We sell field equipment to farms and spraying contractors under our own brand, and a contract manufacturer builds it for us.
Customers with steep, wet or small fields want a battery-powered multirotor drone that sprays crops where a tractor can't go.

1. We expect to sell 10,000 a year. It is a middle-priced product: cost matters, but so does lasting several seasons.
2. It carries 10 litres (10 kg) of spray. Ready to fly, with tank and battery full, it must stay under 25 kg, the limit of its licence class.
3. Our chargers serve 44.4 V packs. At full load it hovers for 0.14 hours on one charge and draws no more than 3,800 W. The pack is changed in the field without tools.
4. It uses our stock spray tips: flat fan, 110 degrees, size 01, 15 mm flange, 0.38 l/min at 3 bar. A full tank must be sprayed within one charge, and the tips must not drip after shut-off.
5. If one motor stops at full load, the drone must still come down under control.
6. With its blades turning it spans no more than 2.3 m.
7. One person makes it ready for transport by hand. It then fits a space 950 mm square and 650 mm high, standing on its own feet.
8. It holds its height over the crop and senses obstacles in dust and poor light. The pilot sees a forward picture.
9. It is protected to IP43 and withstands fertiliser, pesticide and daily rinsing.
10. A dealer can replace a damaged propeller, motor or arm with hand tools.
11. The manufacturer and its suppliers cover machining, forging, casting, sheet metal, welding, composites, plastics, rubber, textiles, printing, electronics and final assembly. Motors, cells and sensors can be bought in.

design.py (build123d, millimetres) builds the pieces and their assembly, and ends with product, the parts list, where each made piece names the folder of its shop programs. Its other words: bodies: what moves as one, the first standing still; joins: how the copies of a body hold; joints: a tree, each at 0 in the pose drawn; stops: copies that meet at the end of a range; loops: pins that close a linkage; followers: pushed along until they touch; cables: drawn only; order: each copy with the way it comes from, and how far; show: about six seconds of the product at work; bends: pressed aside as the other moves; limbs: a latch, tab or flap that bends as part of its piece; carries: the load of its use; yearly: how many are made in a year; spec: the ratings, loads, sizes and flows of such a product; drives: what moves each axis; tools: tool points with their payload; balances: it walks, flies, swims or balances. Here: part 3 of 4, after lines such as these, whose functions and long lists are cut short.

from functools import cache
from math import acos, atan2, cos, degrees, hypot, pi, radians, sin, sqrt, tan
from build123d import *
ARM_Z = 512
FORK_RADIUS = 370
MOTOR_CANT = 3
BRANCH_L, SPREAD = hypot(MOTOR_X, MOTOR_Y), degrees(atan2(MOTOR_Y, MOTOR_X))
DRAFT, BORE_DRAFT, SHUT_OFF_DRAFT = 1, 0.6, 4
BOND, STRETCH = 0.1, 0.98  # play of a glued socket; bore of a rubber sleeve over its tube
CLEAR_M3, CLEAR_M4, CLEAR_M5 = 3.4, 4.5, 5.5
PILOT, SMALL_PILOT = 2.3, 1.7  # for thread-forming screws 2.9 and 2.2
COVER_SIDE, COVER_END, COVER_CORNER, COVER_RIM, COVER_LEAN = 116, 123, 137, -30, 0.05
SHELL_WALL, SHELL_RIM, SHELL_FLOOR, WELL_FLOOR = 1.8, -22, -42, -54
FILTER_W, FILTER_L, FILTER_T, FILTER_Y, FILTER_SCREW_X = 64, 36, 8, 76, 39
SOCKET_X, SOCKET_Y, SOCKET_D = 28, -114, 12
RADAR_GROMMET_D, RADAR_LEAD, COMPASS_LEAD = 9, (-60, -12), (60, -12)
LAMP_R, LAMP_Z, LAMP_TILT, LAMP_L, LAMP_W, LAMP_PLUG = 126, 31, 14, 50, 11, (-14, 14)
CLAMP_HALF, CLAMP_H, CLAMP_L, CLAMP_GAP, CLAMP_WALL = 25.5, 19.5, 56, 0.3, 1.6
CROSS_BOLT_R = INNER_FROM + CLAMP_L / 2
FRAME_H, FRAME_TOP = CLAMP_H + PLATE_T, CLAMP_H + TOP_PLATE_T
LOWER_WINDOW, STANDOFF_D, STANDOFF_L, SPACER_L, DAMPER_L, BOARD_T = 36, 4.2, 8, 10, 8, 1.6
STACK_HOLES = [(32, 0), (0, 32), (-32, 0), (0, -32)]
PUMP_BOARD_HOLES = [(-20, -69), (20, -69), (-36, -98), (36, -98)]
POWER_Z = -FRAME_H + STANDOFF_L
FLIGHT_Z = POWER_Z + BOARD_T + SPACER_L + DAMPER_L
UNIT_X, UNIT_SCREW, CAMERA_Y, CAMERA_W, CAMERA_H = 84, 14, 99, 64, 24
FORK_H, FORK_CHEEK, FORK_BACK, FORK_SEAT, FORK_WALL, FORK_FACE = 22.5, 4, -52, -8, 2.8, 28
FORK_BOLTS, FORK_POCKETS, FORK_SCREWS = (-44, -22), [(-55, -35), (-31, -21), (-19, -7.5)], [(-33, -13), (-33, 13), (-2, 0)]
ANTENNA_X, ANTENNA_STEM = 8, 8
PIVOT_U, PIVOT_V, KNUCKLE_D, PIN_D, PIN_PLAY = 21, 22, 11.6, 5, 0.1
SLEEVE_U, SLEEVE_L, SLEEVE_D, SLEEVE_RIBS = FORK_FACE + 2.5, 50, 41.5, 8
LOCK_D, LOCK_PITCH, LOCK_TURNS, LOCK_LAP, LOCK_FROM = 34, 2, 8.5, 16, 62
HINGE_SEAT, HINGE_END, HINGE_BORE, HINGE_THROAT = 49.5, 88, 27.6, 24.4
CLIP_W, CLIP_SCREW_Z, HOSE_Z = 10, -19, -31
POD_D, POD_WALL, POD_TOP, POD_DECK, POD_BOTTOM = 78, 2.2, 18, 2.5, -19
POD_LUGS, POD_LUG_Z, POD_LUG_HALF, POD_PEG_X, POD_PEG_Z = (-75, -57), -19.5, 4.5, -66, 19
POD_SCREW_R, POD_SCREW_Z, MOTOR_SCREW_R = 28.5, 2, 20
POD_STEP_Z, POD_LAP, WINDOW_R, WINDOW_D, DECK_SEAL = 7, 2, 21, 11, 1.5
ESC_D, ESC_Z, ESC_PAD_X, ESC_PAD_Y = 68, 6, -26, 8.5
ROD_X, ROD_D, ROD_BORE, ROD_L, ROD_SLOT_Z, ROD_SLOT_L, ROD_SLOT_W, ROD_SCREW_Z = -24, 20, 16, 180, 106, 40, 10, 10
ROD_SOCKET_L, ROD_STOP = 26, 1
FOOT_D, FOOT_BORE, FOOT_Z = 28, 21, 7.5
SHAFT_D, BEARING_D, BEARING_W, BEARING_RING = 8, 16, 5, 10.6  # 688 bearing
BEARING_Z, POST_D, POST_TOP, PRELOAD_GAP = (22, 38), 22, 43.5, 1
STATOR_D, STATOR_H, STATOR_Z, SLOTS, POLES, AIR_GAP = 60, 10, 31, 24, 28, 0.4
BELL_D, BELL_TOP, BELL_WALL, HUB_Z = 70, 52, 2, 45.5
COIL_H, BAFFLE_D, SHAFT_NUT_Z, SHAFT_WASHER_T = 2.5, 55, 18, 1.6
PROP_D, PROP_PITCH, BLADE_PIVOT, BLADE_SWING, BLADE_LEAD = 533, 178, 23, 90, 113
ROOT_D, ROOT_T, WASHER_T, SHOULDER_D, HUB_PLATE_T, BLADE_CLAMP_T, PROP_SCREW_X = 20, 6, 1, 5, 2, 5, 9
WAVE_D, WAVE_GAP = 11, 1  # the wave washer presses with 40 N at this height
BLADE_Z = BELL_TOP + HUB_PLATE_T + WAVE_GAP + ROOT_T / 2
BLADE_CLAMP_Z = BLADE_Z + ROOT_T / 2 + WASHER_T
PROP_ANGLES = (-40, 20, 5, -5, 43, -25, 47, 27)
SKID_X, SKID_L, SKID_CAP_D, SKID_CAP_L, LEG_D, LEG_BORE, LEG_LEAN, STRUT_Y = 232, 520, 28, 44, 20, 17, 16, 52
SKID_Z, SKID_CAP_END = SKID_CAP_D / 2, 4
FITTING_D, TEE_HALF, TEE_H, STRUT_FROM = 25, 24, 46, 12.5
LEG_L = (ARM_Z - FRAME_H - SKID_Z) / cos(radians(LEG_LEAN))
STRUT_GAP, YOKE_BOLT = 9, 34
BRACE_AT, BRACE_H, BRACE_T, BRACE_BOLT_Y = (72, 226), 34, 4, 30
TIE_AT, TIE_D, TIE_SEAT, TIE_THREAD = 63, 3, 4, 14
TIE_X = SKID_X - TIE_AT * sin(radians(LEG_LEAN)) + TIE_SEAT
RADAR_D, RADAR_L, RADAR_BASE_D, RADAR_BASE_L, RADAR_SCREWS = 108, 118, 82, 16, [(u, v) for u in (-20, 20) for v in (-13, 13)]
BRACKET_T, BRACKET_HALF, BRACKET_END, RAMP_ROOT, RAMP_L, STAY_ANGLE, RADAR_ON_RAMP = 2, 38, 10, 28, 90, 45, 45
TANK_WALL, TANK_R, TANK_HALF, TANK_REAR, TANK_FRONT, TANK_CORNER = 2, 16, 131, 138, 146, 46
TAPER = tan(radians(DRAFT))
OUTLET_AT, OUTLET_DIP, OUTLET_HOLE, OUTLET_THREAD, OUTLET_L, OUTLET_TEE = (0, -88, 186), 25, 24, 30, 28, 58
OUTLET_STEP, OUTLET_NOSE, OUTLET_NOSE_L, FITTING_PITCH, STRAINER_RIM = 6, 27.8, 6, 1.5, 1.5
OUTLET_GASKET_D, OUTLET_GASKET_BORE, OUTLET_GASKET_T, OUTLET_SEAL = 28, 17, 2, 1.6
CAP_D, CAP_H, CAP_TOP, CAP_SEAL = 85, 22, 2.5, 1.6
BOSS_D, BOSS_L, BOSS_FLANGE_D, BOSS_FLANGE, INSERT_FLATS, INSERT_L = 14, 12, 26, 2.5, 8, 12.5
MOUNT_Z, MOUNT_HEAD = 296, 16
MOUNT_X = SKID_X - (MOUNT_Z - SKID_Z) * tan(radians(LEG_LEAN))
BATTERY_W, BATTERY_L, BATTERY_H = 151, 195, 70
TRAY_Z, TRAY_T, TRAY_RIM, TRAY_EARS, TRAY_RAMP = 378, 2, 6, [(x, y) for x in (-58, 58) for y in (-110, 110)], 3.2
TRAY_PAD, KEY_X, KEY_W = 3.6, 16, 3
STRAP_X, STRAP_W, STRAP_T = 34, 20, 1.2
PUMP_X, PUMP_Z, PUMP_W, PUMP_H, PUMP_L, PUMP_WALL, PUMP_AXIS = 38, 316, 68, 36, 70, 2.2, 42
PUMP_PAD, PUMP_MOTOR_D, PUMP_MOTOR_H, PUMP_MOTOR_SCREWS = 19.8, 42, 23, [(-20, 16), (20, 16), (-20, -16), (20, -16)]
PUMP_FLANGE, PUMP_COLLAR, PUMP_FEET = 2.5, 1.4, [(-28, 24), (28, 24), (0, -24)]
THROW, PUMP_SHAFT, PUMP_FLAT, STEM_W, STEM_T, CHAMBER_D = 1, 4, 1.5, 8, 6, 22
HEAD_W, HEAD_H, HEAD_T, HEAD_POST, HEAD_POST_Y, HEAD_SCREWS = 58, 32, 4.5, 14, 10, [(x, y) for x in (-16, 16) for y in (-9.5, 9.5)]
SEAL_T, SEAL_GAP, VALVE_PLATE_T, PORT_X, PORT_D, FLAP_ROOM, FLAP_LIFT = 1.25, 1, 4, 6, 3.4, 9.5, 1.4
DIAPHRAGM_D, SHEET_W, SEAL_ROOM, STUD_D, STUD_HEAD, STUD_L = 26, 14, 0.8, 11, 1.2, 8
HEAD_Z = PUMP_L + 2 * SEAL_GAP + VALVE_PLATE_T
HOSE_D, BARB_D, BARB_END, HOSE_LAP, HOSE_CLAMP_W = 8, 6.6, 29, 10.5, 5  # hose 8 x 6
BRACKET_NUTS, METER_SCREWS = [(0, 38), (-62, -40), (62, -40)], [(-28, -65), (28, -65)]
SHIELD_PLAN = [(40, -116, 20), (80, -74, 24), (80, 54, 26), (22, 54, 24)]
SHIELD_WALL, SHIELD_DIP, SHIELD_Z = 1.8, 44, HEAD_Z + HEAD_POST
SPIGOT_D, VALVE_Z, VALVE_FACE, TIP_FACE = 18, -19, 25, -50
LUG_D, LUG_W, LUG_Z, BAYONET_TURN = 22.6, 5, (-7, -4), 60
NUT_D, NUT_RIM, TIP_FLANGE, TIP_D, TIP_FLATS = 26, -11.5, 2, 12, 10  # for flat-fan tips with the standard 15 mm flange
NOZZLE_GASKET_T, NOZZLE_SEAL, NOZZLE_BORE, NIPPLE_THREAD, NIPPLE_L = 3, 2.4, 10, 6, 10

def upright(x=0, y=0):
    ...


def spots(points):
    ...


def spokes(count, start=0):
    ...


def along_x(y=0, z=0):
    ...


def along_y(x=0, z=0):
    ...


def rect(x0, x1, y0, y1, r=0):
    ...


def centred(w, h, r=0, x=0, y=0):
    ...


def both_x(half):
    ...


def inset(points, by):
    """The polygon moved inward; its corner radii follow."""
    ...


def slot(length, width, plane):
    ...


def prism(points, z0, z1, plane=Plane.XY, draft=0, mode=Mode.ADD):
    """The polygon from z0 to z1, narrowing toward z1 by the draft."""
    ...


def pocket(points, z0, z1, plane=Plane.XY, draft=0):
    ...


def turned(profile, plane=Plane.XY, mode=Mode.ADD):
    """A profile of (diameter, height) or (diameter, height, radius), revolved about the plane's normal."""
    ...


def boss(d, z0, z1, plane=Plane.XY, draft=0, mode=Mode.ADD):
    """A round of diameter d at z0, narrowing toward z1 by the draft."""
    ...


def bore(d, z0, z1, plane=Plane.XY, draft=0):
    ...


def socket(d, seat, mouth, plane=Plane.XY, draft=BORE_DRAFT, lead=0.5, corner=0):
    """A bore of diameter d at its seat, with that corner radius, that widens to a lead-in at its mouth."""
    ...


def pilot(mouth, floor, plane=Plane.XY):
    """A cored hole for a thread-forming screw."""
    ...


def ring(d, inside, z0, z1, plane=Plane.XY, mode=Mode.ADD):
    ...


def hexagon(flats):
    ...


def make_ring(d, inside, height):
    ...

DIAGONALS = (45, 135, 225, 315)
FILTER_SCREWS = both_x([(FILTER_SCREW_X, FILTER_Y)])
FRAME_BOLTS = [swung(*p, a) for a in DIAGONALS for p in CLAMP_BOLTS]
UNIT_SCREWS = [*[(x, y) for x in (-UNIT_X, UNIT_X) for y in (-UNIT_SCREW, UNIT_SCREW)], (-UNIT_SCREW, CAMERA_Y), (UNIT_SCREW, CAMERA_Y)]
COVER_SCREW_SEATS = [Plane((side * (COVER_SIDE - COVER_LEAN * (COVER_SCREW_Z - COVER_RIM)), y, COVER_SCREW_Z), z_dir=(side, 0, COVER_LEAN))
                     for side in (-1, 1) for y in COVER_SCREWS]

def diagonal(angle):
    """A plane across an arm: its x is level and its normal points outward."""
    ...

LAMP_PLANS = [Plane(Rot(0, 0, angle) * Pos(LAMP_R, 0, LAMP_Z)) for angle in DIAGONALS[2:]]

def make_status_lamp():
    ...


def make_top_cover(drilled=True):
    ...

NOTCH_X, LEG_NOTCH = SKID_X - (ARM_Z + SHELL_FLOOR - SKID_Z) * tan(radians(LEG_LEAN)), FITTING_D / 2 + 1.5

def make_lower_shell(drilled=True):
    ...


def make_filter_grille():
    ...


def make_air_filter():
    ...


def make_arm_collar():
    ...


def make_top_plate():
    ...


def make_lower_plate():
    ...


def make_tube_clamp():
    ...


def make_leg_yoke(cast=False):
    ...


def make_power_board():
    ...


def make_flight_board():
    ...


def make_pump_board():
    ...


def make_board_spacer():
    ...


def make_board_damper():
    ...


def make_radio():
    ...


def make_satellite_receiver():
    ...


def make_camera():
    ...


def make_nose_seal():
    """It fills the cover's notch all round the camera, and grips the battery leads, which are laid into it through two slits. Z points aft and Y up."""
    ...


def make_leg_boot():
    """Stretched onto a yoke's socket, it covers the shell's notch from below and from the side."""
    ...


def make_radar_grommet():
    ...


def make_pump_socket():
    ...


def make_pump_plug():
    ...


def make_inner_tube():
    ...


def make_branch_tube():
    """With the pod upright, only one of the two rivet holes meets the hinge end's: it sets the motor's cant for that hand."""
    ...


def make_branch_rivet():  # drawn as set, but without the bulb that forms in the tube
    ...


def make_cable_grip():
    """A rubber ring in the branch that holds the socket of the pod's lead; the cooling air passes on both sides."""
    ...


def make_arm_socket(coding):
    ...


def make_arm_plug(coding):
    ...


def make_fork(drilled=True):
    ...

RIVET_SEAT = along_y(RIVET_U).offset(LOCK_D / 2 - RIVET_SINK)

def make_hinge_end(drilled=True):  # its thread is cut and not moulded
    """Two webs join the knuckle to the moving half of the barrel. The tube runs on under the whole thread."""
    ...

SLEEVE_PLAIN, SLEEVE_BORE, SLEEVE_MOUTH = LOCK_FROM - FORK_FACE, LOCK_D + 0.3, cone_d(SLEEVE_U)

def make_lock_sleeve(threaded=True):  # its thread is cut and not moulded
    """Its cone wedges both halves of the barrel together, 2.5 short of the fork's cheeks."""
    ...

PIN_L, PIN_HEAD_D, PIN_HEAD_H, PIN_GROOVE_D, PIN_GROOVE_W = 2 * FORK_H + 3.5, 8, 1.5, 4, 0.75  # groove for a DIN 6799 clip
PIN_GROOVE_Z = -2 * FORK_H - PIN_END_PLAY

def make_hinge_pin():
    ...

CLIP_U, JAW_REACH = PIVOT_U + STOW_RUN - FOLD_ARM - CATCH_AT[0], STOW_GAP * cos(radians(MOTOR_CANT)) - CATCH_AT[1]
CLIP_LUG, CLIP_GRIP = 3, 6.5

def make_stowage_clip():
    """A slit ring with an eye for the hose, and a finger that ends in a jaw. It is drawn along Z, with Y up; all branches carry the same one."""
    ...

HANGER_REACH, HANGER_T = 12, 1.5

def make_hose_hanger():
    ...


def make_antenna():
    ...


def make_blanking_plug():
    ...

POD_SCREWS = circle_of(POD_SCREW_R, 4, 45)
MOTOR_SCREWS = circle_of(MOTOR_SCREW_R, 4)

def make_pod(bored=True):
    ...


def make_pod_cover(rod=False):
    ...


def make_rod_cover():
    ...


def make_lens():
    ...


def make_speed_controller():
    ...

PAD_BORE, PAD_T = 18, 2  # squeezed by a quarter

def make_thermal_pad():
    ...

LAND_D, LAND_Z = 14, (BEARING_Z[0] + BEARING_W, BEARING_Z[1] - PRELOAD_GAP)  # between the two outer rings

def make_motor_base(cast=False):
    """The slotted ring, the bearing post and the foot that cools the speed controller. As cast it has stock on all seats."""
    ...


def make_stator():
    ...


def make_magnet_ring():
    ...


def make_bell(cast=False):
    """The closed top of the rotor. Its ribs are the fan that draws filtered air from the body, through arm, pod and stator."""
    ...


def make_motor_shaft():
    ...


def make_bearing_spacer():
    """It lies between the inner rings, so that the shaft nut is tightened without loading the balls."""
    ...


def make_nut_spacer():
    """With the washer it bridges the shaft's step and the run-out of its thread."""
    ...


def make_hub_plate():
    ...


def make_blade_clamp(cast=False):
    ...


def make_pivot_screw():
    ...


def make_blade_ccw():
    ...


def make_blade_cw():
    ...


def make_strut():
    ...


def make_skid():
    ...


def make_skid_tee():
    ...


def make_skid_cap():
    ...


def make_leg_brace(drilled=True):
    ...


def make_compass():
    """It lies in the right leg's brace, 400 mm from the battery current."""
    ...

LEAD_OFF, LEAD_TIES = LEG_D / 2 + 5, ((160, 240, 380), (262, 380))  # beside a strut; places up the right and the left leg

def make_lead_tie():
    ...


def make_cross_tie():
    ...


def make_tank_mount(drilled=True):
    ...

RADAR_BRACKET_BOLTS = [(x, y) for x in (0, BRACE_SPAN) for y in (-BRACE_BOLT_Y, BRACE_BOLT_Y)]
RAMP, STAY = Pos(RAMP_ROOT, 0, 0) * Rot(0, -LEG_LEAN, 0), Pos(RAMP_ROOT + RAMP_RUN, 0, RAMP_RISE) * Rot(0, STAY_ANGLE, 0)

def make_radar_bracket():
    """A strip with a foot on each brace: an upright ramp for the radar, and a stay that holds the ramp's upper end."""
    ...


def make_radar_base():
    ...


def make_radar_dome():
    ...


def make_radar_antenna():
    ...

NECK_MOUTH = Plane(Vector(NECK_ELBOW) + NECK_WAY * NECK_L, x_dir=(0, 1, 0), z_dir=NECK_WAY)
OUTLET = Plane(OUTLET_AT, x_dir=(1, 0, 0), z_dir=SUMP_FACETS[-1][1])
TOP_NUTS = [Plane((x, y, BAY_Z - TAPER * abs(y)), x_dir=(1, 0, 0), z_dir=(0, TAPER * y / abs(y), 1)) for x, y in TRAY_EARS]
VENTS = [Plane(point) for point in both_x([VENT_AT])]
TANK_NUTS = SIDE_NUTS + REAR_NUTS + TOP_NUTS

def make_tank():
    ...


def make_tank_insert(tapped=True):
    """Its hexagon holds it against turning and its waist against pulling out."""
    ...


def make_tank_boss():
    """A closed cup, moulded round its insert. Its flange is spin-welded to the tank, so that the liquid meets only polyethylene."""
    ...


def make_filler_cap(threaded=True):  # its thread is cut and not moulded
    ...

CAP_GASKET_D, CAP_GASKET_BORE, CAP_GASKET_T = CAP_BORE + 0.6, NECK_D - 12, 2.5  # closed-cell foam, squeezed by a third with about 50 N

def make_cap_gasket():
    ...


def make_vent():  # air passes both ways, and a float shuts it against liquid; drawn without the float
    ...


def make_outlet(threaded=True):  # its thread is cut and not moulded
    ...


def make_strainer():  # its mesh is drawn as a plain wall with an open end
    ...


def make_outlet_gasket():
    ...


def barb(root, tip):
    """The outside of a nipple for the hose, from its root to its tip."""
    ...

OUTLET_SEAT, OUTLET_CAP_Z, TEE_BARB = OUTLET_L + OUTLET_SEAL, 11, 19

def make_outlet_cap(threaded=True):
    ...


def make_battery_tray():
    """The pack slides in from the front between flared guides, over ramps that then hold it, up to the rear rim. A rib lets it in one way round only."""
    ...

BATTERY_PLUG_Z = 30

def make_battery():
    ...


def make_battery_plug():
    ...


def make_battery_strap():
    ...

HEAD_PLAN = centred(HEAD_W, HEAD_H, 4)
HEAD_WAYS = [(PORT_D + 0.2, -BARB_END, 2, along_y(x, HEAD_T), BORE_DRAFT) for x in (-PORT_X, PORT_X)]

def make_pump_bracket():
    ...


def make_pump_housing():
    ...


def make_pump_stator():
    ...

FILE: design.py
def make_pump_rotor():
    with BuildPart() as part:
        turned([(0, -PUMP_PAD - 4), (PUMP_SHAFT, -PUMP_PAD - 4), (PUMP_SHAFT, 17), (8, 17), (8, PUMP_MOTOR_H - 3), (36, PUMP_MOTOR_H - 3), (36, 4), (PUMP_MOTOR_D, 4),
                (PUMP_MOTOR_D, PUMP_MOTOR_H - 3), (PUMP_MOTOR_D - 6, PUMP_MOTOR_H), (0, PUMP_MOTOR_H)])
        pocket(rect(-PUMP_SHAFT, -PUMP_FLAT, -3, 3), -PUMP_PAD - 4, BEARING_W / 2 - PUMP_PAD)
    return part.part


ECCENTRIC_D, ECCENTRIC_FLANGE = SHAFT_D - 0.04, 1.5


def shaft_hole(z):
    """The D-shaped hole for the pump motor's shaft."""
    with BuildSketch(Plane.XY.offset(z)) as sketch:
        Circle(PUMP_SHAFT / 2 + 0.02)
        with Locations((-PUMP_FLAT - 0.02, 0)):
            Rectangle(2, 6, align=(Align.MAX, Align.CENTER), mode=Mode.SUBTRACT)
    return sketch.sketch


def make_eccentric():
    with BuildPart() as part:
        boss(ECCENTRIC_D, 0, BEARING_W, upright(THROW))
        boss(BEARING_RING - 0.4, -ECCENTRIC_FLANGE, 0, upright(THROW))
        extrude(shaft_hole(-ECCENTRIC_FLANGE), BEARING_W + ECCENTRIC_FLANGE, mode=Mode.SUBTRACT)
    return part.part


STEM_END = PUMP_L - 2
STEM_RELIEF, STEM_TAP, STEM_HOLE = 1.6, STUD_L + 1.5, STUD_L + 5
DIAPHRAGM_DRY = PUMP_L - STEM_END + (SEAL_GAP - SEAL_T) / 2


def make_pump_yoke(tapped=True):
    """A Scotch yoke, drawn flat with its stem along Y."""
    with BuildPart() as part:
        prism(centred(28, 24, 4, 0, PUMP_AXIS), -2, 2)
        prism(rect(-STEM_W / 2, STEM_W / 2, PUMP_AXIS + 11, STEM_END, 0.5), -STEM_T / 2, STEM_T / 2)
        pocket(centred(BEARING_D + 2 * THROW + 2, BEARING_D + 0.2, 2, 0, PUMP_AXIS), -STEM_T, STEM_T)
        bore(2.5, STEM_END, STEM_END - STEM_HOLE, along_y())
        bore(CLEAR_M3, STEM_END, STEM_END - STEM_RELIEF, along_y())
        if tapped:
            bore(3, STEM_END, STEM_END - STEM_TAP, along_y())
    return part.part


def make_diaphragm_stud():
    with BuildPart() as part:
        boss(STUD_D, 0, STUD_HEAD)
        boss(3, -STUD_L, 0)
    return part.part


def make_diaphragm():
    """It is cured onto the head of its stud, which screws into the yoke; z = 0 is the end of the stem."""
    dry, wet = DIAPHRAGM_DRY, DIAPHRAGM_DRY + SEAL_T
    with BuildPart() as part:
        turned([(0, wet), (14, wet), (17, wet - 1.4, 1), (20, wet), (DIAPHRAGM_D, wet), (DIAPHRAGM_D, dry), (20.6, dry), (17, dry - 1.6, 2), (13.4, dry), (13, 0), (0, 0)])
        bore(STUD_D, 0, STUD_HEAD)
    return part.part


def sheet_plan(more=0, z=0):
    return slot(2 * PORT_X + SHEET_W + more, SHEET_W + more, Plane.XY.offset(z))


def make_valve_plate():
    """The pumping chamber, room for the inlet flap (+X) and the seat of the outlet flap (-X). Rims and collars fix the squeeze of both rubbers at a fifth."""
    top = VALVE_PLATE_T
    with BuildPart() as part:
        prism(HEAD_PLAN, 0, top, draft=DRAFT)
        ring(DIAPHRAGM_D + 5, DIAPHRAGM_D + SEAL_ROOM, -SEAL_GAP, 0)
        extrude(sheet_plan(4.5, top), SEAL_GAP)
        extrude(sheet_plan(SEAL_ROOM, top), SEAL_GAP, mode=Mode.SUBTRACT)
        boss(7, -SEAL_GAP, top + SEAL_GAP, spots(HEAD_SCREWS))
        bore(CHAMBER_D, 0, 1.6, draft=15)
        bore(FLAP_ROOM - 0.5, top, 0, upright(PORT_X), DRAFT)
        bore(PORT_D, 0, top, upright(-PORT_X))
        bore(CLEAR_M3, -SEAL_GAP, top + SEAL_GAP, spots(HEAD_SCREWS))
    return part.part


def make_valve_sheet():
    with BuildPart() as part:
        with BuildSketch():
            add(sheet_plan())
            with Locations((-PORT_X, 0), (PORT_X, 0)):
                Circle(FLAP_ROOM / 2 - 0.2, mode=Mode.SUBTRACT)
                Circle(PORT_D / 2 + 0.9)
                Rectangle(2.5, FLAP_ROOM / 2, align=(Align.CENTER, Align.MIN))
        extrude(amount=SEAL_T)
    return part.part


def make_pump_head():
    with BuildPart() as part:
        prism(HEAD_PLAN, HEAD_T, 0, draft=DRAFT)
        boss(7, HEAD_T, HEAD_POST, upright(0, HEAD_POST_Y), DRAFT)
        pilot(HEAD_POST, HEAD_T, upright(0, HEAD_POST_Y))
        for x, passage in zip((-PORT_X, PORT_X), HEAD_WAYS):
            turned(barb(4, -BARB_END), along_y(x, HEAD_T))
            bore(*passage)
        bore(PORT_D - 0.2, 0, HEAD_T, upright(PORT_X))
        bore(FLAP_ROOM, 0, FLAP_LIFT, upright(-PORT_X), 5)
        pocket(rect(-1.6, 1.6, 0.4 - FLAP_ROOM / 2, 1.6, 0.8), 0, HEAD_T, upright(-PORT_X))  # it reaches past the outlet flap, which so can't shut it
        bore(CLEAR_M3, 0, HEAD_T, spots(HEAD_SCREWS))
    return part.part


METER_Y, METER_H, METER_L, METER_BARB, METER_PORTS, TEE_DROP = METER_SCREWS[0][1], 26, 36, 47, [(-14, 11), (14, 26)], 14


def make_flow_meter():
    with BuildPart() as part:
        prism(centred(2 * PUMP_X + 16, METER_H, 4, 0, METER_Y), 0, METER_L)
        for x, z in METER_PORTS:
            inlet = upright(PUMP_X * x / abs(x), METER_Y)
            turned(barb(METER_L, METER_BARB), inlet)
            bore(PORT_D, z - 1, METER_BARB, inlet)
            bore(PORT_D + 1, x * 0.8, inlet.origin.X * 1.08, along_x(METER_Y, z))
            bore(PORT_D, METER_Y - 5, METER_Y, along_y(x, z))
            bore(HOSE_D, METER_Y - METER_H / 2, METER_Y - 4, along_y(x, z))
        bore(3, 0, 6, spots(METER_SCREWS))
    return part.part


def make_hose_tee():
    with BuildPart() as part:
        boss(HOSE_D + 2, -7, 7, along_x())
        boss(HOSE_D, 0, TEE_DROP + METER_H / 2 - 4, along_y())
        for side in (-1, 1):
            turned(barb(0, side * TEE_BARB), along_x())
        bore(PORT_D, -TEE_BARB, TEE_BARB, along_x())
        bore(PORT_D - 0.2, 0, TEE_DROP + METER_H, along_y())
    return part.part


def make_hose_clamp():
    with BuildPart() as part:
        prism(rect(3, HOSE_D / 2 + 2.5, -1.5, 1.5), 0, HOSE_CLAMP_W)
        boss(HOSE_D + 1, 0, HOSE_CLAMP_W)
        bore(HOSE_D, 0, HOSE_CLAMP_W)
    return part.part


SHIELD_RIM = 3


@cache
def shield_body(wall):
    with BuildPart() as body:
        prism(inset(both_x([*SHIELD_PLAN, (0, SHIELD_DIP, 5)]), wall), SHIELD_RIM, SHIELD_Z + SHIELD_WALL - wall, draft=2)
        fillet(body.edges().group_by(Axis.Z)[-1], 14 - wall)
    return body.part


def shield_notches():
    with BuildPart() as notches:
        for side in (-1, 1):
            prism(centred(14, 30, 0, side * PUMP_X, 50), SHIELD_RIM - 1, 24, draft=5)  # pump lead
            prism(rect(side * 44, side * 95, -125, -76), SHIELD_RIM - 1, 74, draft=3)  # hoses
    return notches.part


def make_pump_shield():
    face = SHIELD_Z + SHIELD_WALL
    with BuildPart() as part:
        add(shield_body(0))
        add(shield_body(SHIELD_WALL), mode=Mode.SUBTRACT)
        prism(both_x([(1.5, -80), (1.5, -30), (12, 18, 30), (26, 33), (24, 35), (9, 20, 30), (0, -20, 0.6)]), face - 0.2, face + 1, draft=15)  # bead between the lobes
        bore(CLEAR_M3, SHIELD_Z, face, spots(both_x([(PUMP_X, HEAD_POST_Y)])))
        add(shield_notches(), mode=Mode.SUBTRACT)
    return part.part


# ---------------------------------------------------------------- nozzles

def make_drop_rod():
    with BuildPart() as part:
        ring(ROD_D, ROD_BORE, 0, ROD_L)
        extrude(slot(ROD_SLOT_L, ROD_SLOT_W, Plane((0, 0, ROD_SLOT_Z), x_dir=(0, 0, 1), z_dir=(-1, 0, 0))), ROD_D, mode=Mode.SUBTRACT)
        bore(3, 0, -ROD_D, along_x(0, ROD_SCREW_Z))
    return part.part


NOZZLE_CUP, NOZZLE_SCREW_X, NOZZLE_BARB, VALVE_FLOOR, TIP_ROOM = 17, -16, 32, 6, 10
NIPPLE_HOLE = (NIPPLE_THREAD - 1, NOZZLE_CUP, NOZZLE_CUP - NIPPLE_L - 4, Plane.XY, BORE_DRAFT)
NOZZLE_INLET = (PORT_D, NIPPLE_HOLE[2], VALVE_Z + 4, Plane.XY, BORE_DRAFT)
NOZZLE_OUTLET = (PORT_D, TIP_FACE + TIP_ROOM, VALVE_Z, Plane.XY, BORE_DRAFT)
VALVE_WAYS = [(2.6, VALVE_FLOOR, -1, along_x(0, VALVE_Z + 5.4), BORE_DRAFT), (PORT_D + 0.2, VALVE_FACE + NOZZLE_SEAL, -2, along_x(0, VALVE_Z), BORE_DRAFT)]
NOZZLE_PILOT = (PILOT, NOZZLE_SCREW_X, 1 - ROD_D / 2, along_x(0, ROD_SCREW_Z), BORE_DRAFT)
VALVE_PLANE, TIP_PLANE = Plane((VALVE_FACE, 0, VALVE_Z), x_dir=(0, 0, -1), z_dir=(1, 0, 0)), Plane((0, 0, TIP_FACE), x_dir=(1, 0, 0), z_dir=(0, 0, -1))


def make_nozzle_body(tapped=True):
    """The liquid comes down the nipple into the ring round the valve seat, and leaves through the seat to the tip. Each spigot has two bayonet lugs."""
    valve = along_x(0, VALVE_Z)
    with BuildPart() as part:
        turned([(0, NOZZLE_CUP), (ROD_D + 4, NOZZLE_CUP), (ROD_D + 4, -2, 1), (10.5, -3), (10.5, TIP_FACE + 14), (SPIGOT_D, TIP_FACE + 12), (SPIGOT_D, TIP_FACE, 0.4), (0, TIP_FACE)])
        turned([(0, 2), (SPIGOT_D, 3), (SPIGOT_D, VALVE_FACE, 0.4), (0, VALVE_FACE)], valve)
        prism(centred(LUG_D, LUG_W, 1), *LUG_Z, [VALVE_PLANE, TIP_PLANE])
        boss(7, 1 - ROD_D / 2, NOZZLE_SCREW_X, along_x(0, ROD_SCREW_Z))
        socket(ROD_D + BOND, 0, NOZZLE_CUP)
        boss(2 * NIPPLE_THREAD, 0, NOZZLE_CUP, draft=BORE_DRAFT)
        bore(14, VALVE_FACE, VALVE_FLOOR, valve, BORE_DRAFT)
        boss(7, VALVE_FLOOR, VALVE_FACE + NOZZLE_SEAL - 1, valve, DRAFT)
        bore(NOZZLE_BORE + 1, TIP_FACE, TIP_FACE + TIP_ROOM, draft=DRAFT)
        for passage in (NIPPLE_HOLE, NOZZLE_INLET, *VALVE_WAYS, NOZZLE_OUTLET, NOZZLE_PILOT):
            bore(*passage)
        if tapped:
            bore(NIPPLE_THREAD, NOZZLE_CUP, NOZZLE_CUP - NIPPLE_L - 1.5)
    return part.part

def make_hose_nipple():
    """It stands above the rim of the rod's cup, where pincers reach its clamp."""
    with BuildPart() as part:
        turned(barb(NOZZLE_CUP, NOZZLE_BARB))
        prism(hexagon(10), NOZZLE_CUP, NOZZLE_CUP + 3)
        boss(NIPPLE_THREAD, NOZZLE_CUP - NIPPLE_L, NOZZLE_CUP)
        bore(PORT_D, 0, NOZZLE_BARB)
    return part.part


NUT_SEAT, NUT_BORE = NOZZLE_SEAL + TIP_FLANGE, SPIGOT_D + 0.3
# A lug climbs the ramp of its window, and the gasket draws it 0.4 into the notch at the end
BAYONET_WINDOW = [(-8, LUG_Z[0] - 0.8), (-2.4, LUG_Z[0] - 0.8), (1.4, LUG_Z[0] + 0.4), (2, LUG_Z[0]), (7.6, LUG_Z[0]), (7.6, LUG_Z[1] + 0.7), (-8, LUG_Z[1] + 0.7)]


def make_nozzle_nut():
    """A bayonet cap for the tip or the valve; z = 0 is the body's face. Its slot takes the tip's flats, and so sets the fan across the line of flight."""
    top = NUT_SEAT + 2.5
    with BuildPart() as part:
        turned([(0, NUT_RIM), (NUT_D, NUT_RIM), (NUT_D - 0.8, top, 2), (0, top)])
        prism(rect(NUT_D / 2 - 2, NUT_D / 2 + 5, -1.6, 1.6, 1), NUT_RIM, NUT_SEAT, spokes(2, 90), DRAFT)  # wings
        socket(NUT_BORE, NUT_SEAT, NUT_RIM)
        pocket(centred(LUG_D + 0.5, LUG_W + 0.6, 1), NUT_RIM, LUG_Z[0] - 0.2, Plane.XY.rotated((0, 0, -BAYONET_TURN / 2)), BORE_DRAFT)  # the lugs' way in
        pocket(BAYONET_WINDOW, 0, NUT_D, [diagonal(0), diagonal(180)])
        with BuildSketch(Plane.XY.offset(NUT_SEAT)):
            Circle(TIP_D / 2 + 0.15)
            Rectangle(NUT_D, TIP_FLATS + 0.2, rotation=BAYONET_TURN / 2, mode=Mode.INTERSECT)
        extrude(amount=top - NUT_SEAT, mode=Mode.SUBTRACT)
    return part.part


NOZZLE_GASKET_D = NUT_BORE + 0.3


def make_nozzle_gasket():
    return make_ring(NOZZLE_GASKET_D, NOZZLE_BORE, NOZZLE_GASKET_T)


def tip_flats():
    pocket(rect(-TIP_D, TIP_D, TIP_FLATS / 2, TIP_D), TIP_FLANGE, 20, spokes(2))


def make_fan_tip():
    with BuildPart() as part:
        turned([(6, 0), (15, 0), (15, TIP_FLANGE), (TIP_D, TIP_FLANGE), (TIP_D, 10, 2), (1, 10), (1, 7), (6, 5)])
        tip_flats()
        pocket([(0, 8), (1.2, 10.5), (-1.2, 10.5)], -TIP_D, TIP_D, Plane.YZ)
    return part.part


def make_bleed_valve():  # its sprung diaphragm shuts on the seat when the pump stops; drawn lifted
    with BuildPart() as part:
        turned([(0, 0), (18, 0), (18, TIP_FLANGE), (TIP_D, TIP_FLANGE), (TIP_D, 7), (8, 7), (8, 9), (TIP_D, 9), (TIP_D, 16, 1.5), (0, 16)])
        tip_flats()
    return part.part


# ---------------------------------------------------------------- standard parts

def make_cap_screw(d, length):
    head, key = {3: (5.5, 2.5), 4: (7, 3), 5: (8.5, 4)}[d]
    with BuildPart() as part:
        turned([(0, -length), (0.76 * d, -length), (d, 0.12 * d - length), (d, 0), (head, 0), (head, 0.9 * d), (0.9 * head, d), (0, d)])
        pocket(hexagon(key), 0.45 * d, d)
    return part.part


def make_button_screw(d, length):
    head, high = 1.9 * d, 0.55 * d
    with BuildPart() as part:
        turned([(0, -length), (0.76 * d, -length), (d, 0.12 * d - length), (d, 0), (head, 0), (head, 0.15 * high), (0.9 * head, 0.4 * high), (0.46 * head, high), (0, high)])
        pocket(hexagon((d + 1) / 2), 0.4 * high, high)
    return part.part


def make_tapping_screw(d, length):
    head, high = 1.9 * d, 0.83 * d
    with BuildPart() as part:
        turned([(0, -length), (0.2 * d, -length), (d, 0.8 * d - length), (d, 0), (head, 0), (head, 0.58 * high), (0.65 * head, high), (0, high)])
        for w, h in ((d, 0.25 * d), (0.25 * d, d)):
            pocket(centred(w, h), 0.46 * high, high)
    return part.part


def make_o_ring(inside, cord):
    with BuildPart() as part:
        Torus((inside + cord) / 2, cord / 2)
    return part.part


def make_e_clip():
    with BuildPart() as part:
        ring(9, PIN_GROOVE_D, 0, 0.7)
        pocket(rect(0, 5, -1.7, 1.7), 0, 0.7)
    return part.part


def make_lock_nut(d):
    flats, body, high = {3: (5.5, 2.4, 4), 4: (7, 3.2, 5), 6: (10, 5.2, 7)}[d]
    with BuildPart() as part:
        prism(hexagon(flats), 0, high)
        turned([(d, 0), (0.98 * flats, 0), (1.16 * flats, 0.12 * body), (1.16 * flats, 0.88 * body), (0.94 * flats, body), (0.8 * flats, high), (d, high)], mode=Mode.INTERSECT)
    return part.part


# ---------------------------------------------------------------- where everything lies

def at(place, x=0, y=0, z=0):
    return [round(v, 3) for v in (place * Pos(x, y, z)).position]


def way(place, x, y, z):
    return [round(v, 6) for v in ((place * Pos(x, y, z)).position - place.position).normalized()]


def each(places, *inner):
    return [place * p for place in places for p in inner]


def level(points, z, turn=Location()):
    return [Pos(x, y, z) * turn for x, y in points]


OVER, TO_X, TO_Y, TO_AFT = Rot(180, 0, 0), Rot(0, 90, 0), Rot(-90, 0, 0), Rot(90, 0, 0)
GROUND = Location()
CENTRE = Pos(0, 0, ARM_Z)
ARMS = [CENTRE * Rot(0, 0, angle) for angle in DIAGONALS]
FORKS = each(ARMS, Pos(FORK_RADIUS, 0, 0))
HANDS = (-1, 1) * 4  # the side of each branch that its hinge is on, and the sense of its rotor
BRANCHES = each(FORKS, Rot(0, 0, -SPREAD), Rot(0, 0, SPREAD))
PINS = [b * Pos(PIVOT_U, hand * PIVOT_V, FORK_H) for b, hand in zip(BRANCHES, HANDS)]
PODS = [b * Pos(BRANCH_L, 0, 0) * Rot(hand * MOTOR_CANT, 0, 0) for b, hand in zip(BRANCHES, HANDS)]
CLIPS = each(PODS, Location(Plane((CLIP_U - BRANCH_L, 0, 0), x_dir=(0, -1, 0), z_dir=(-1, 0, 0))))
ROTORS = [pod * Rot(0, 0, PROP_ANGLES[k] - DIAGONALS[k // 2] - HANDS[k] * SPREAD) for k, pod in enumerate(PODS)]
PIVOTS = each(ROTORS, Pos(BLADE_PIVOT, 0, 0), Rot(0, 0, 180) * Pos(BLADE_PIVOT, 0, 0))
HINGE_ENDS = [b * Rot(90 - 90 * hand, 0, 0) for b, hand in zip(BRANCHES, HANDS)]
SPRAYING, PLAIN, AERIALS, BLANKED = (0, 3, 4, 7), (1, 2, 5, 6), (0, 2), (1, 3)
RODS = [PODS[k] * Pos(ROD_X, 0, POD_BOTTOM - ROD_STOP - ROD_L) for k in SPRAYING]
SPIGOTS = each(RODS, VALVE_PLANE.location, TIP_PLANE.location)
HANGERS = [fork * Pos(FORK_BOLTS[0], 0, -FORK_H) * Rot(0, 0, turn) for fork, turn in zip(FORKS, (135, 45, 135, 45))]
ANTENNA_SEATS = each(FORKS, Pos(ANTENNA_X, 0, -FORK_H))
LAMPS = [CENTRE * plan.location * Rot(0, LAMP_TILT, 0) for plan in LAMP_PLANS]
PUMP_PLUGS = [CENTRE * Pos(side * SOCKET_X, SOCKET_Y, WELL_FLOOR) * Rot(0, 0, side * 70 - 90) for side in (-1, 1)]
LOOSE_BOLTS = [p for p in FRAME_BOLTS if abs(p[0]) < abs(p[1])]  # the others go into the leg yokes

SIDES = [GROUND, Rot(0, 0, 180)]
LEGS = each(SIDES, Pos(SKID_X, 0, SKID_Z) * Rot(0, -LEG_LEAN, 0))
STRUTS = each(LEGS, Pos(0, -STRUT_Y, 0), Pos(0, STRUT_Y, 0))
MOUNTS = each(SIDES, Pos(MOUNT_X, -STRUT_Y, MOUNT_Z), Pos(MOUNT_X, STRUT_Y, MOUNT_Z))
YOKE_BOLT_SEAT = (FITTING_D + 1.5) / 2 - (YOKE_BOLT + 3.3) * TAPER
TIE = Pos(0, 0, SKID_Z + TIE_AT * cos(radians(LEG_LEAN)))
RADAR_BRACKET = LEGS[1] * Location(Plane((BRACE_T / 2, 0, BRACE_AT[0]), x_dir=(0, 0, 1), z_dir=(1, 0, 0)))
RADAR = RADAR_BRACKET * RAMP * Pos(RADAR_ON_RAMP, 0, BRACKET_T)
COMPASS = LEGS[0] * Location(Plane((-BRACE_T / 2, 0, BRACE_AT[0]), x_dir=(0, -1, 0), z_dir=(-1, 0, 0)))
LEAD_STRUTS = each(STRUTS[::3], Rot(0, 0, -90))  # the rear ones, with X toward the lead

NECK, DRAIN, TRAY = Location(NECK_MOUTH), Location(OUTLET), Pos(0, 0, TRAY_Z)
BATTERY_PLUG = TRAY * Pos(0, BATTERY_L / 2, TRAY_T + BATTERY_PLUG_Z)
PUMP_WALL_FACE = Pos(0, -TANK_REAR - BOSS_FLANGE - BRACKET_T, PUMP_Z) * TO_AFT
PUMPS = each([PUMP_WALL_FACE], Pos(-PUMP_X, 0, 0), Pos(PUMP_X, 0, 0))
CRANKS = each(PUMPS, Pos(0, 0, PUMP_AXIS) * TO_Y)
TEES = [PUMP_WALL_FACE * Pos(x, METER_Y - METER_H / 2 - TEE_DROP, z) for x, z in METER_PORTS]
GRIPS = each(PODS, Location(Plane.YZ.offset(HINGE_SEAT - BRANCH_L)))
# The tips of the nipples that take a clamp, each with Z toward its hose. At the outlet cap the suction hoses only push on, to come off for the strainer
PUMP_NIPPLES = each(PUMPS, *[Location(Plane((x, -BARB_END, HEAD_Z + HEAD_T), (0, 0, -1), (0, -1, 0))) for x in (-PORT_X, PORT_X)], Pos(0, METER_Y, METER_BARB))
NIPPLES = each(RODS, Pos(0, 0, NOZZLE_BARB)) + PUMP_NIPPLES + each(TEES, *[Location(Plane((side * TEE_BARB, 0, 0), (0, -1, 0), (side, 0, 0))) for side in (-1, 1)])


def copies(piece, places):
    return [Part(piece.wrapped.Moved(place.wrapped)) for place in places]


if __name__ == "__main__":
    inner_ring, outer_ring = make_ring(BEARING_RING, SHAFT_D, BEARING_W), make_ring(BEARING_D, 11, BEARING_W)
    middle_screw = make_tapping_screw(2.9, 9.5)
    nut_m3, nut_m4, button_m3, button_m4 = make_lock_nut(3), make_lock_nut(4), make_button_screw(3, 6), make_button_screw(4, 12)
    assembly = Compound(children=[
        *copies(make_lower_plate(), [CENTRE * Pos(0, 0, -FRAME_H)]),  # Lower plate
        *copies(make_top_plate(), [CENTRE * Pos(0, 0, CLAMP_H)]),  # Top plate
        *copies(make_tube_clamp(), each(ARMS, OVER) + ARMS),  # Tube clamp
        *copies(make_leg_yoke(), each(LEGS, Pos(0, 0, LEG_L))),  # Leg yoke
        *copies(make_cap_screw(3, 50), each([CENTRE], *level(FRAME_BOLTS, FRAME_TOP))),  # Frame bolt
        *copies(nut_m3, each([CENTRE], *level(LOOSE_BOLTS, -FRAME_H, OVER))),  # Frame nut
        *copies(make_cap_screw(4, 50), each(ARMS, Pos(CROSS_BOLT_R, 0, FRAME_TOP))),  # Cross bolt
        *copies(nut_m4, each(ARMS, Pos(CROSS_BOLT_R, 0, -FRAME_H) * OVER)),  # Cross nut
        *copies(make_ring(STANDOFF_D, 3, STANDOFF_L), each([CENTRE], *level(STACK_HOLES + PUMP_BOARD_HOLES, -FRAME_H))),  # Standoff
        *copies(make_power_board(), [CENTRE * Pos(0, 0, POWER_Z)]),  # Power board
        *copies(make_pump_board(), [CENTRE * Pos(0, 0, POWER_Z)]),  # Pump board
        *copies(make_board_spacer(), each([CENTRE], *level(STACK_HOLES, POWER_Z + BOARD_T))),  # Board spacer
        *copies(make_board_damper(), each([CENTRE], *level(STACK_HOLES, FLIGHT_Z - DAMPER_L))),  # Board damper
        *copies(make_flight_board(), [CENTRE * Pos(0, 0, FLIGHT_Z)]),  # Flight board
        *copies(button_m3, each([CENTRE], *level(STACK_HOLES, FLIGHT_Z + BOARD_T), *level(PUMP_BOARD_HOLES, POWER_Z + BOARD_T))),  # Board screw
        *copies(make_radio(), [CENTRE * Pos(-UNIT_X, 0, -CLAMP_H)]),  # Radio
        *copies(make_satellite_receiver(), [CENTRE * Pos(UNIT_X, 0, -CLAMP_H)]),  # Satellite receiver
        *copies(make_camera(), [CENTRE * Pos(0, CAMERA_Y, -CLAMP_H)]),  # Camera
        *copies(button_m3, each([CENTRE], *level(UNIT_SCREWS, -FRAME_H, OVER))),  # Unit screw
        *copies(make_lower_shell(), [CENTRE]),  # Lower shell
        *copies(button_m3, each([CENTRE], *level(STACK_HOLES, -FRAME_H - 2.4, OVER))),  # Shell screw
        *copies(make_air_filter(), [CENTRE * Pos(0, FILTER_Y, SHELL_FLOOR)]),  # Air filter
        *copies(make_filter_grille(), [CENTRE * Pos(0, FILTER_Y, SHELL_FLOOR) * OVER]),  # Filter grille
        *copies(middle_screw, each([CENTRE], *level(FILTER_SCREWS, SHELL_FLOOR - 2, OVER))),  # Grille screw
        *copies(make_nose_seal(), [CENTRE * TO_AFT]),  # Nose seal
        *copies(make_leg_boot(), each(SIDES, *level([(NOTCH_X, -STRUT_Y), (NOTCH_X, STRUT_Y)], ARM_Z + SHELL_FLOOR))),  # Leg boot
        *copies(make_radar_grommet(), [CENTRE * Pos(*RADAR_LEAD, z) for z in (SHELL_FLOOR, -FRAME_H)]),  # Radar lead grommet
        *copies(make_radar_grommet(), [CENTRE * Pos(*COMPASS_LEAD, z) for z in (SHELL_FLOOR, -FRAME_H)]),  # Compass lead grommet
        *copies(make_pump_socket(), PUMP_PLUGS),  # Pump socket
        *copies(make_pump_plug(), PUMP_PLUGS),  # Pump plug
        *copies(make_top_cover(), [CENTRE]),  # Top cover
        *copies(make_status_lamp(), LAMPS),  # Status lamp
        *copies(middle_screw, [CENTRE * Location(seat) for seat in COVER_SCREW_SEATS]),  # Cover screw
        *copies(make_inner_tube(), ARMS),  # Inner tube
        *copies(make_arm_collar(), each(ARMS, Pos(COVER_CORNER - 0.3, 0, 0) * TO_X)),  # Arm collar
        *copies(make_fork(), FORKS),  # Fork
        *copies(make_cap_screw(4, 55), each(FORKS, *[Pos(x, 0, FORK_H) for x in FORK_BOLTS])),  # Fork bolt
        *copies(nut_m4, each(FORKS, *[Pos(x, 0, -FORK_H - t) * OVER for x, t in zip(FORK_BOLTS, (HANGER_T, 0))])),  # Fork nut
        *copies(make_tapping_screw(2.9, 6.5), each(FORKS, *level(FORK_SCREWS, FORK_H + 2))),  # Accessory screw
        *copies(make_hose_hanger(), HANGERS),  # Hose hanger
        *copies(make_antenna(), [ANTENNA_SEATS[k] for k in AERIALS]),  # Antenna
        *copies(make_blanking_plug(), [ANTENNA_SEATS[k] for k in BLANKED]),  # Blanking plug
        *copies(make_hinge_pin(), PINS),  # Hinge pin
        *copies(make_e_clip(), each(PINS, Pos(0, 0, PIN_GROOVE_Z - 0.72))),  # Pin clip
        *copies(make_hinge_end(), HINGE_ENDS),  # Hinge end
        *copies(make_branch_rivet(), each(HINGE_ENDS, RIVET_SEAT.location)),  # Branch rivet
        *copies(make_lock_sleeve(), each(BRANCHES, Pos(SLEEVE_U, 0, 0) * TO_X)),  # Lock sleeve
        *copies(make_branch_tube(), PODS),  # Branch tube
        *copies(make_cable_grip(), GRIPS),  # Cable grip
        *copies(make_arm_socket("A"), GRIPS[::2]),  # Arm socket A
        *copies(make_arm_socket("B"), GRIPS[1::2]),  # Arm socket B
        *copies(make_arm_plug("A"), GRIPS[::2]),  # Arm plug A
        *copies(make_arm_plug("B"), GRIPS[1::2]),  # Arm plug B
        *copies(make_stowage_clip(), CLIPS),  # Stowage clip
        *copies(middle_screw, each(CLIPS, Pos(CLIP_LUG, CLIP_SCREW_Z, 0) * TO_X)),  # Clip screw
        *copies(make_pod(), PODS),  # Pod
        *copies(make_cap_screw(3, 14), each(PODS, *[Pos(x, POD_LUG_HALF, POD_LUG_Z) * TO_Y for x in POD_LUGS])),  # Pod bolt
        *copies(nut_m3, each(PODS, *[Pos(x, -POD_LUG_HALF, POD_LUG_Z) * TO_AFT for x in POD_LUGS])),  # Pod nut
        *copies(middle_screw, each(PODS, Pos(POD_PEG_X, 0, POD_PEG_Z))),  # Locating screw
        *copies(make_pod_cover(), [PODS[k] for k in PLAIN]),  # Pod cover
        *copies(make_rod_cover(), [PODS[k] for k in SPRAYING]),  # Rod cover
        *copies(make_tapping_screw(2.9, 13), each(PODS, *level(POD_SCREWS, POD_SCREW_Z, OVER))),  # Pod screw
        *copies(make_lens(), PODS),  # Lens
        *copies(make_speed_controller(), each(PODS, Pos(0, 0, ESC_Z) * OVER)),  # Speed controller
        *copies(make_thermal_pad(), each(PODS, Pos(0, 0, (ESC_Z + FOOT_Z - PAD_T) / 2))),  # Thermal pad
        *copies(make_o_ring(FOOT_D, DECK_SEAL), each(PODS, Pos(0, 0, POD_TOP - 0.4 * DECK_SEAL))),  # Deck seal
        *copies(make_motor_base(), PODS),  # Motor base
        *copies(make_cap_screw(3, 10), each(PODS, *level(MOTOR_SCREWS, POD_TOP - POD_DECK, OVER))),  # Motor screw
        *copies(make_stator(), each(PODS, Pos(0, 0, STATOR_Z))),  # Stator
        *copies(outer_ring, each(PODS, *[Pos(0, 0, z) for z in BEARING_Z])),  # Bearing outer ring
        *copies(inner_ring, each(PODS, *[Pos(0, 0, z) for z in BEARING_Z])),  # Bearing inner ring
        *copies(make_bearing_spacer(), each(PODS, Pos(0, 0, LAND_Z[0]))),  # Bearing spacer
        *copies(make_ring(BEARING_D - 0.2, 12.7, PRELOAD_GAP), each(PODS, Pos(0, 0, LAND_Z[1]))),  # Preload spring
        *copies(make_nut_spacer(), each(ROTORS, Pos(0, 0, SHAFT_NUT_Z + SHAFT_WASHER_T))),  # Nut spacer
        *copies(make_ring(12, 6.4, SHAFT_WASHER_T), each(ROTORS, Pos(0, 0, SHAFT_NUT_Z))),  # Shaft washer
        *copies(make_magnet_ring(), ROTORS),  # Magnet ring
        *copies(make_bell(), ROTORS),  # Bell
        *copies(make_motor_shaft(), ROTORS),  # Motor shaft
        *copies(make_lock_nut(6), each(ROTORS, Pos(0, 0, SHAFT_NUT_Z) * OVER)),  # Shaft nut
        *copies(make_hub_plate(), each(ROTORS, Pos(0, 0, BELL_TOP))),  # Hub plate
        *copies(make_blade_clamp(), each(ROTORS, Pos(0, 0, BLADE_CLAMP_Z))),  # Blade clamp
        *copies(make_button_screw(3, 20), each(ROTORS, *level(both_x([(PROP_SCREW_X, 0)]), BLADE_CLAMP_Z + BLADE_CLAMP_T))),  # Propeller screw
        *copies(make_pivot_screw(), each(PIVOTS, Pos(0, 0, BELL_TOP))),  # Pivot screw
        *copies(make_ring(ROOT_D - 2, SHOULDER_D + 0.2, WASHER_T), each(PIVOTS, Pos(0, 0, BLADE_CLAMP_Z - WASHER_T))),  # Friction washer
        *copies(make_ring(WAVE_D, SHOULDER_D + 0.3, WAVE_GAP), each(PIVOTS, Pos(0, 0, BELL_TOP + HUB_PLATE_T))),  # Wave washer
        *copies(make_blade_cw(), [p * Pos(0, 0, BLADE_Z) for k, p in enumerate(PIVOTS) if HANDS[k // 2] < 0]),  # Propeller blade CW
        *copies(make_blade_ccw(), [p * Pos(0, 0, BLADE_Z) for k, p in enumerate(PIVOTS) if HANDS[k // 2] > 0]),  # Propeller blade CCW
        *copies(make_strut(), STRUTS),  # Strut
        *copies(make_cap_screw(3, 30), each(STRUTS, Pos(0, YOKE_BOLT_SEAT, LEG_L - YOKE_BOLT) * TO_Y)),  # Strut bolt
        *copies(nut_m3, each(STRUTS, Pos(0, -YOKE_BOLT_SEAT, LEG_L - YOKE_BOLT) * TO_AFT)),  # Strut nut
        *copies(make_skid(), LEGS),  # Skid
        *copies(make_skid_tee(), STRUTS),  # Skid tee
        *copies(make_skid_cap(), each(LEGS, *[turn * Pos(0, 0, SKID_L / 2 - SKID_CAP_END) for turn in (TO_AFT, TO_Y)])),  # Skid cap
        *copies(make_leg_brace(), each(LEGS, Pos(0, 0, BRACE_AT[0])) + [LEGS[1] * Pos(0, 0, BRACE_AT[1])]),  # Leg brace
        *copies(make_compass(), [COMPASS]),  # Compass
        *copies(button_m4, each([COMPASS], *level(both_x([(BRACE_BOLT_Y, 0)]), BRACKET_T))),  # Compass bolt
        *copies(nut_m4, each([COMPASS], *level(both_x([(BRACE_BOLT_Y, 0)]), -BRACE_T, OVER))),  # Compass nut
        *copies(make_lead_tie(), [strut * Pos(0, 0, z) for strut, places in zip(LEAD_STRUTS, LEAD_TIES) for z in places]),  # Lead tie
        *copies(make_cross_tie(), [TIE]),  # Cross tie
        *copies(nut_m3, each(SIDES, TIE * Pos(TIE_X, 0, 0) * TO_X)),  # Tie nut
        *copies(make_radar_bracket(), [RADAR_BRACKET]),  # Radar bracket
        *copies(button_m4, each([RADAR_BRACKET], *level(RADAR_BRACKET_BOLTS, -BRACE_T, OVER))),  # Bracket bolt
        *copies(nut_m4, each([RADAR_BRACKET], *level(RADAR_BRACKET_BOLTS, BRACKET_T))),  # Bracket nut
        *copies(make_radar_base(), [RADAR]),  # Radar base
        *copies(make_radar_dome(), [RADAR * Pos(0, 0, RADAR_BASE_L)]),  # Radar dome
        *copies(make_radar_antenna(), [RADAR]),  # Radar antenna
        *copies(make_button_screw(4, 10), each([RADAR], *level(RADAR_SCREWS, -BRACKET_T, OVER))),  # Radar screw
        *copies(make_tank(), [GROUND]),  # Tank
        *copies(make_tank_boss(), [Location(seat) for seat in TANK_NUTS]),  # Tank boss
        *copies(make_tank_insert(), [Location(seat) for seat in TANK_NUTS]),  # Tank insert
        *copies(make_tank_mount(), MOUNTS),  # Tank mount
        *copies(make_cap_screw(5, 45), each(MOUNTS, Pos(MOUNT_HEAD, 0, 0) * TO_X)),  # Tank bolt
        *copies(make_filler_cap(), [NECK]),  # Filler cap
        *copies(make_cap_gasket(), [NECK * Pos(0, 0, CAP_SEAL - CAP_GASKET_T)]),  # Cap gasket
        *copies(make_vent(), [Location(seat) for seat in VENTS]),  # Vent
        *copies(make_outlet(), [DRAIN]),  # Outlet
        *copies(make_strainer(), [DRAIN * Pos(0, 0, OUTLET_L - STRAINER_RIM)]),  # Strainer
        *copies(make_outlet_gasket(), [DRAIN * Pos(0, 0, OUTLET_L + (OUTLET_SEAL - OUTLET_GASKET_T) / 2)]),  # Outlet gasket
        *copies(make_outlet_cap(), [DRAIN]),  # Outlet cap
        *copies(make_battery_tray(), [TRAY]),  # Battery tray
        *copies(make_button_screw(5, 12), [seat.offset(BOSS_FLANGE + TRAY_PAD).location for seat in TOP_NUTS] + each([PUMP_WALL_FACE], *level(BRACKET_NUTS, 0))),  # Tank screw
        *copies(make_battery(), [TRAY * Pos(0, 0, TRAY_T)]),  # Battery
        *copies(make_battery_plug(), [BATTERY_PLUG]),  # Battery plug
        *copies(make_battery_strap(), each([TRAY], Pos(-STRAP_X, 0, 0), Pos(STRAP_X, 0, 0))),  # Battery strap
        *copies(make_pump_bracket(), [PUMP_WALL_FACE * Pos(0, 0, -BRACKET_T)]),  # Pump bracket
        *copies(make_pump_housing(), PUMPS),  # Pump housing
        *copies(button_m3, each(PUMPS, *level(PUMP_FEET, PUMP_FLANGE))),  # Pump screw
        *copies(make_pump_stator(), each(CRANKS, Pos(0, 0, PUMP_PAD))),  # Pump stator
        *copies(make_pump_rotor(), each(CRANKS, Pos(0, 0, PUMP_PAD))),  # Pump rotor
        *copies(make_tapping_screw(2.2, 6.5), each(CRANKS, *level(PUMP_MOTOR_SCREWS, PUMP_PAD + 2))),  # Pump motor screw
        *copies(make_eccentric(), each(CRANKS, Pos(0, 0, -BEARING_W / 2))),  # Eccentric
        *copies(inner_ring, each(CRANKS, Pos(THROW, 0, -BEARING_W / 2))),  # Eccentric inner ring
        *copies(outer_ring, each(CRANKS, Pos(THROW, 0, -BEARING_W / 2))),  # Eccentric outer ring
        *copies(make_pump_yoke(), each(PUMPS, TO_AFT)),  # Pump yoke
        *copies(make_diaphragm_stud(), each(PUMPS, Pos(0, 0, STEM_END))),  # Diaphragm stud

        *copies(make_diaphragm(), each(PUMPS, Pos(0, 0, STEM_END))),  # Diaphragm
        *copies(make_valve_plate(), each(PUMPS, Pos(0, 0, PUMP_L + SEAL_GAP))),  # Valve plate
        *copies(make_valve_sheet(), each(PUMPS, Pos(0, 0, HEAD_Z - (SEAL_GAP + SEAL_T) / 2))),  # Valve sheet
        *copies(make_pump_head(), each(PUMPS, Pos(0, 0, HEAD_Z))),  # Pump head
        *copies(make_tapping_screw(2.9, 19), each(PUMPS, *level(HEAD_SCREWS, HEAD_Z + HEAD_T))),  # Head screw
        *copies(make_flow_meter(), [PUMP_WALL_FACE]),  # Flow meter
        *copies(button_m3, each([PUMP_WALL_FACE], *level(METER_SCREWS, -BRACKET_T, OVER))),  # Meter screw
        *copies(make_hose_tee(), TEES),  # Hose tee
        *copies(make_hose_clamp(), each(NIPPLES, Pos(0, 0, -HOSE_LAP))),  # Hose clamp
        *copies(make_pump_shield(), [PUMP_WALL_FACE]),  # Pump shield
        *copies(middle_screw, each(PUMPS, Pos(0, HEAD_POST_Y, SHIELD_Z + SHIELD_WALL))),  # Shield screw
        *copies(make_drop_rod(), RODS),  # Drop rod
        *copies(make_nozzle_body(), RODS),  # Nozzle body
        *copies(middle_screw, each(RODS, Pos(NOZZLE_SCREW_X, 0, ROD_SCREW_Z) * TO_X * OVER)),  # Nozzle screw
        *copies(make_hose_nipple(), RODS),  # Hose nipple
        *copies(make_nozzle_nut(), each(SPIGOTS, Rot(0, 0, -BAYONET_TURN / 2))),  # Nozzle nut
        *copies(make_nozzle_gasket(), each(SPIGOTS, Pos(0, 0, (NOZZLE_SEAL - NOZZLE_GASKET_T) / 2))),  # Nozzle gasket
        *copies(make_bleed_valve(), each(SPIGOTS[::2], Pos(0, 0, NOZZLE_SEAL))),  # Bleed valve
        *copies(make_fan_tip(), each(SPIGOTS[1::2], Pos(0, 0, NOZZLE_SEAL))),  # Fan tip
    ])


# ---------------------------------------------------------------- bill of materials

def made(name, material, finish, **more):
    return {name: {"folder": name.lower().replace(" ", "_"), "material": material, "finish": finish, **more}}


def bought(name, what, material, finish, grams, **more):
    return {name: {"bought": what, "material": material, "finish": finish, "grams": grams, **more}}


def standard(what, *names):
    return {name: {"bought": what} for name in names}


def stainless(what, *names):
    return {name: {"bought": what, "material": STAINLESS, "finish": "stainless steel"} for name in names}


def thread(male, d, pitch, start, end):
    return {"male": male, "d": d, "pitch": pitch, "from": list(start), "to": list(end)}


def tapped(d, pitch, points, depth):
    return [thread(False, d, pitch, (*p, 0), (*p, depth)) for p in points]


NYLON, CAST, CARBON, STAINLESS = "PA6-GF30", "aluminium A380", "carbon fibre", "stainless steel 304"
BLACK, WHITE, TUBE, RUBBER, ORANGE = "#26282c plastic", "#f1f0ec plastic", "#1c1e22 plastic", "black rubber", "#ee5a2c plastic"
ROTOR_MOTOR = "frameless brushless outrunner motor 6010, 130 rpm/V, 44.4 V 770 W, with three 2.5 mm contact pins"
PUMP_MOTOR = "brushless outrunner motor 3510, 24 V 40 W"
RADAR_UNIT = "rotating 24 GHz radar with its own motor, 12 V 12 W, IP67"
GROMMET = "slit rubber grommet 9 mm for a 3 mm lead"
PIECES = {
    **made("Lower plate", "aluminium 6061-T6", "black paint"), **made("Top plate", "aluminium 6061-T6", "black paint"),
    **made("Tube clamp", "aluminium 6063-T6", "anodised aluminium"), **made("Leg yoke", CAST, "black paint"),
    **made("Power board", "FR4", "green plastic"), **made("Pump board", "FR4", "green plastic"),
    **made("Flight board", "FR4", "green plastic"), **made("Speed controller", "FR4", "green plastic"),
    **made("Top cover", "PC-ABS", WHITE), **made("Lower shell", "PC-ABS", "#c9c7c2 plastic"),
    **made("Air filter", "foam", "dark grey foam"), **made("Filter grille", "PC-ABS", BLACK), **made("Arm collar", "rubber EPDM", RUBBER),
    **made("Nose seal", "rubber EPDM", RUBBER), **made("Leg boot", "rubber EPDM", RUBBER),
    **made("Fork", NYLON, BLACK), **made("Hinge pin", STAINLESS, "stainless steel"),
    **made("Hinge end", NYLON, BLACK, threads=[thread(True, LOCK_D, LOCK_PITCH, (HINGE_END, 0, 0), (LOCK_FROM, 0, 0))]),
    **made("Lock sleeve", NYLON, BLACK, threads=[thread(False, LOCK_D, LOCK_PITCH, (0, 0, SLEEVE_PLAIN), (0, 0, SLEEVE_L))]),
    **made("Stowage clip", NYLON, BLACK), **made("Cable grip", "rubber EPDM", RUBBER),
    **made("Pod", NYLON, BLACK), **made("Pod cover", NYLON, BLACK), **made("Rod cover", NYLON, BLACK),
    **made("Lens", "PC", "clear"), **made("Thermal pad", "silicone", "grey rubber"),
    **made("Motor base", CAST, "#d6302b paint"), **made("Bell", CAST, "black paint"),
    **made("Bearing spacer", "aluminium 6061-T6", "aluminium"), **made("Nut spacer", "aluminium 6061-T6", "aluminium"), **made("Motor shaft", STAINLESS, "stainless steel"),
    **made("Hub plate", "aluminium 6061-T6", "black paint"), **made("Blade clamp", CAST, "black paint"),
    **made("Propeller blade CW", NYLON, "#34373d plastic"), **made("Propeller blade CCW", NYLON, "#34373d plastic"),
    **made("Skid tee", NYLON, BLACK), **made("Skid cap", "rubber EPDM", RUBBER), **made("Leg brace", NYLON, BLACK),
    **made("Cross tie", STAINLESS, "stainless steel"), **made("Radar bracket", "aluminium 5052-H32", "black paint"),
    **made("Tank", "HDPE", "#dcdcd6 plastic"), **made("Tank boss", "HDPE", BLACK), **made("Filler cap", "PP", BLACK), **made("Outlet gasket", "rubber FKM", RUBBER),
    **made("Cap gasket", "foam", "dark grey foam"), **made("Tank mount", NYLON, BLACK), **made("Battery tray", NYLON, BLACK),
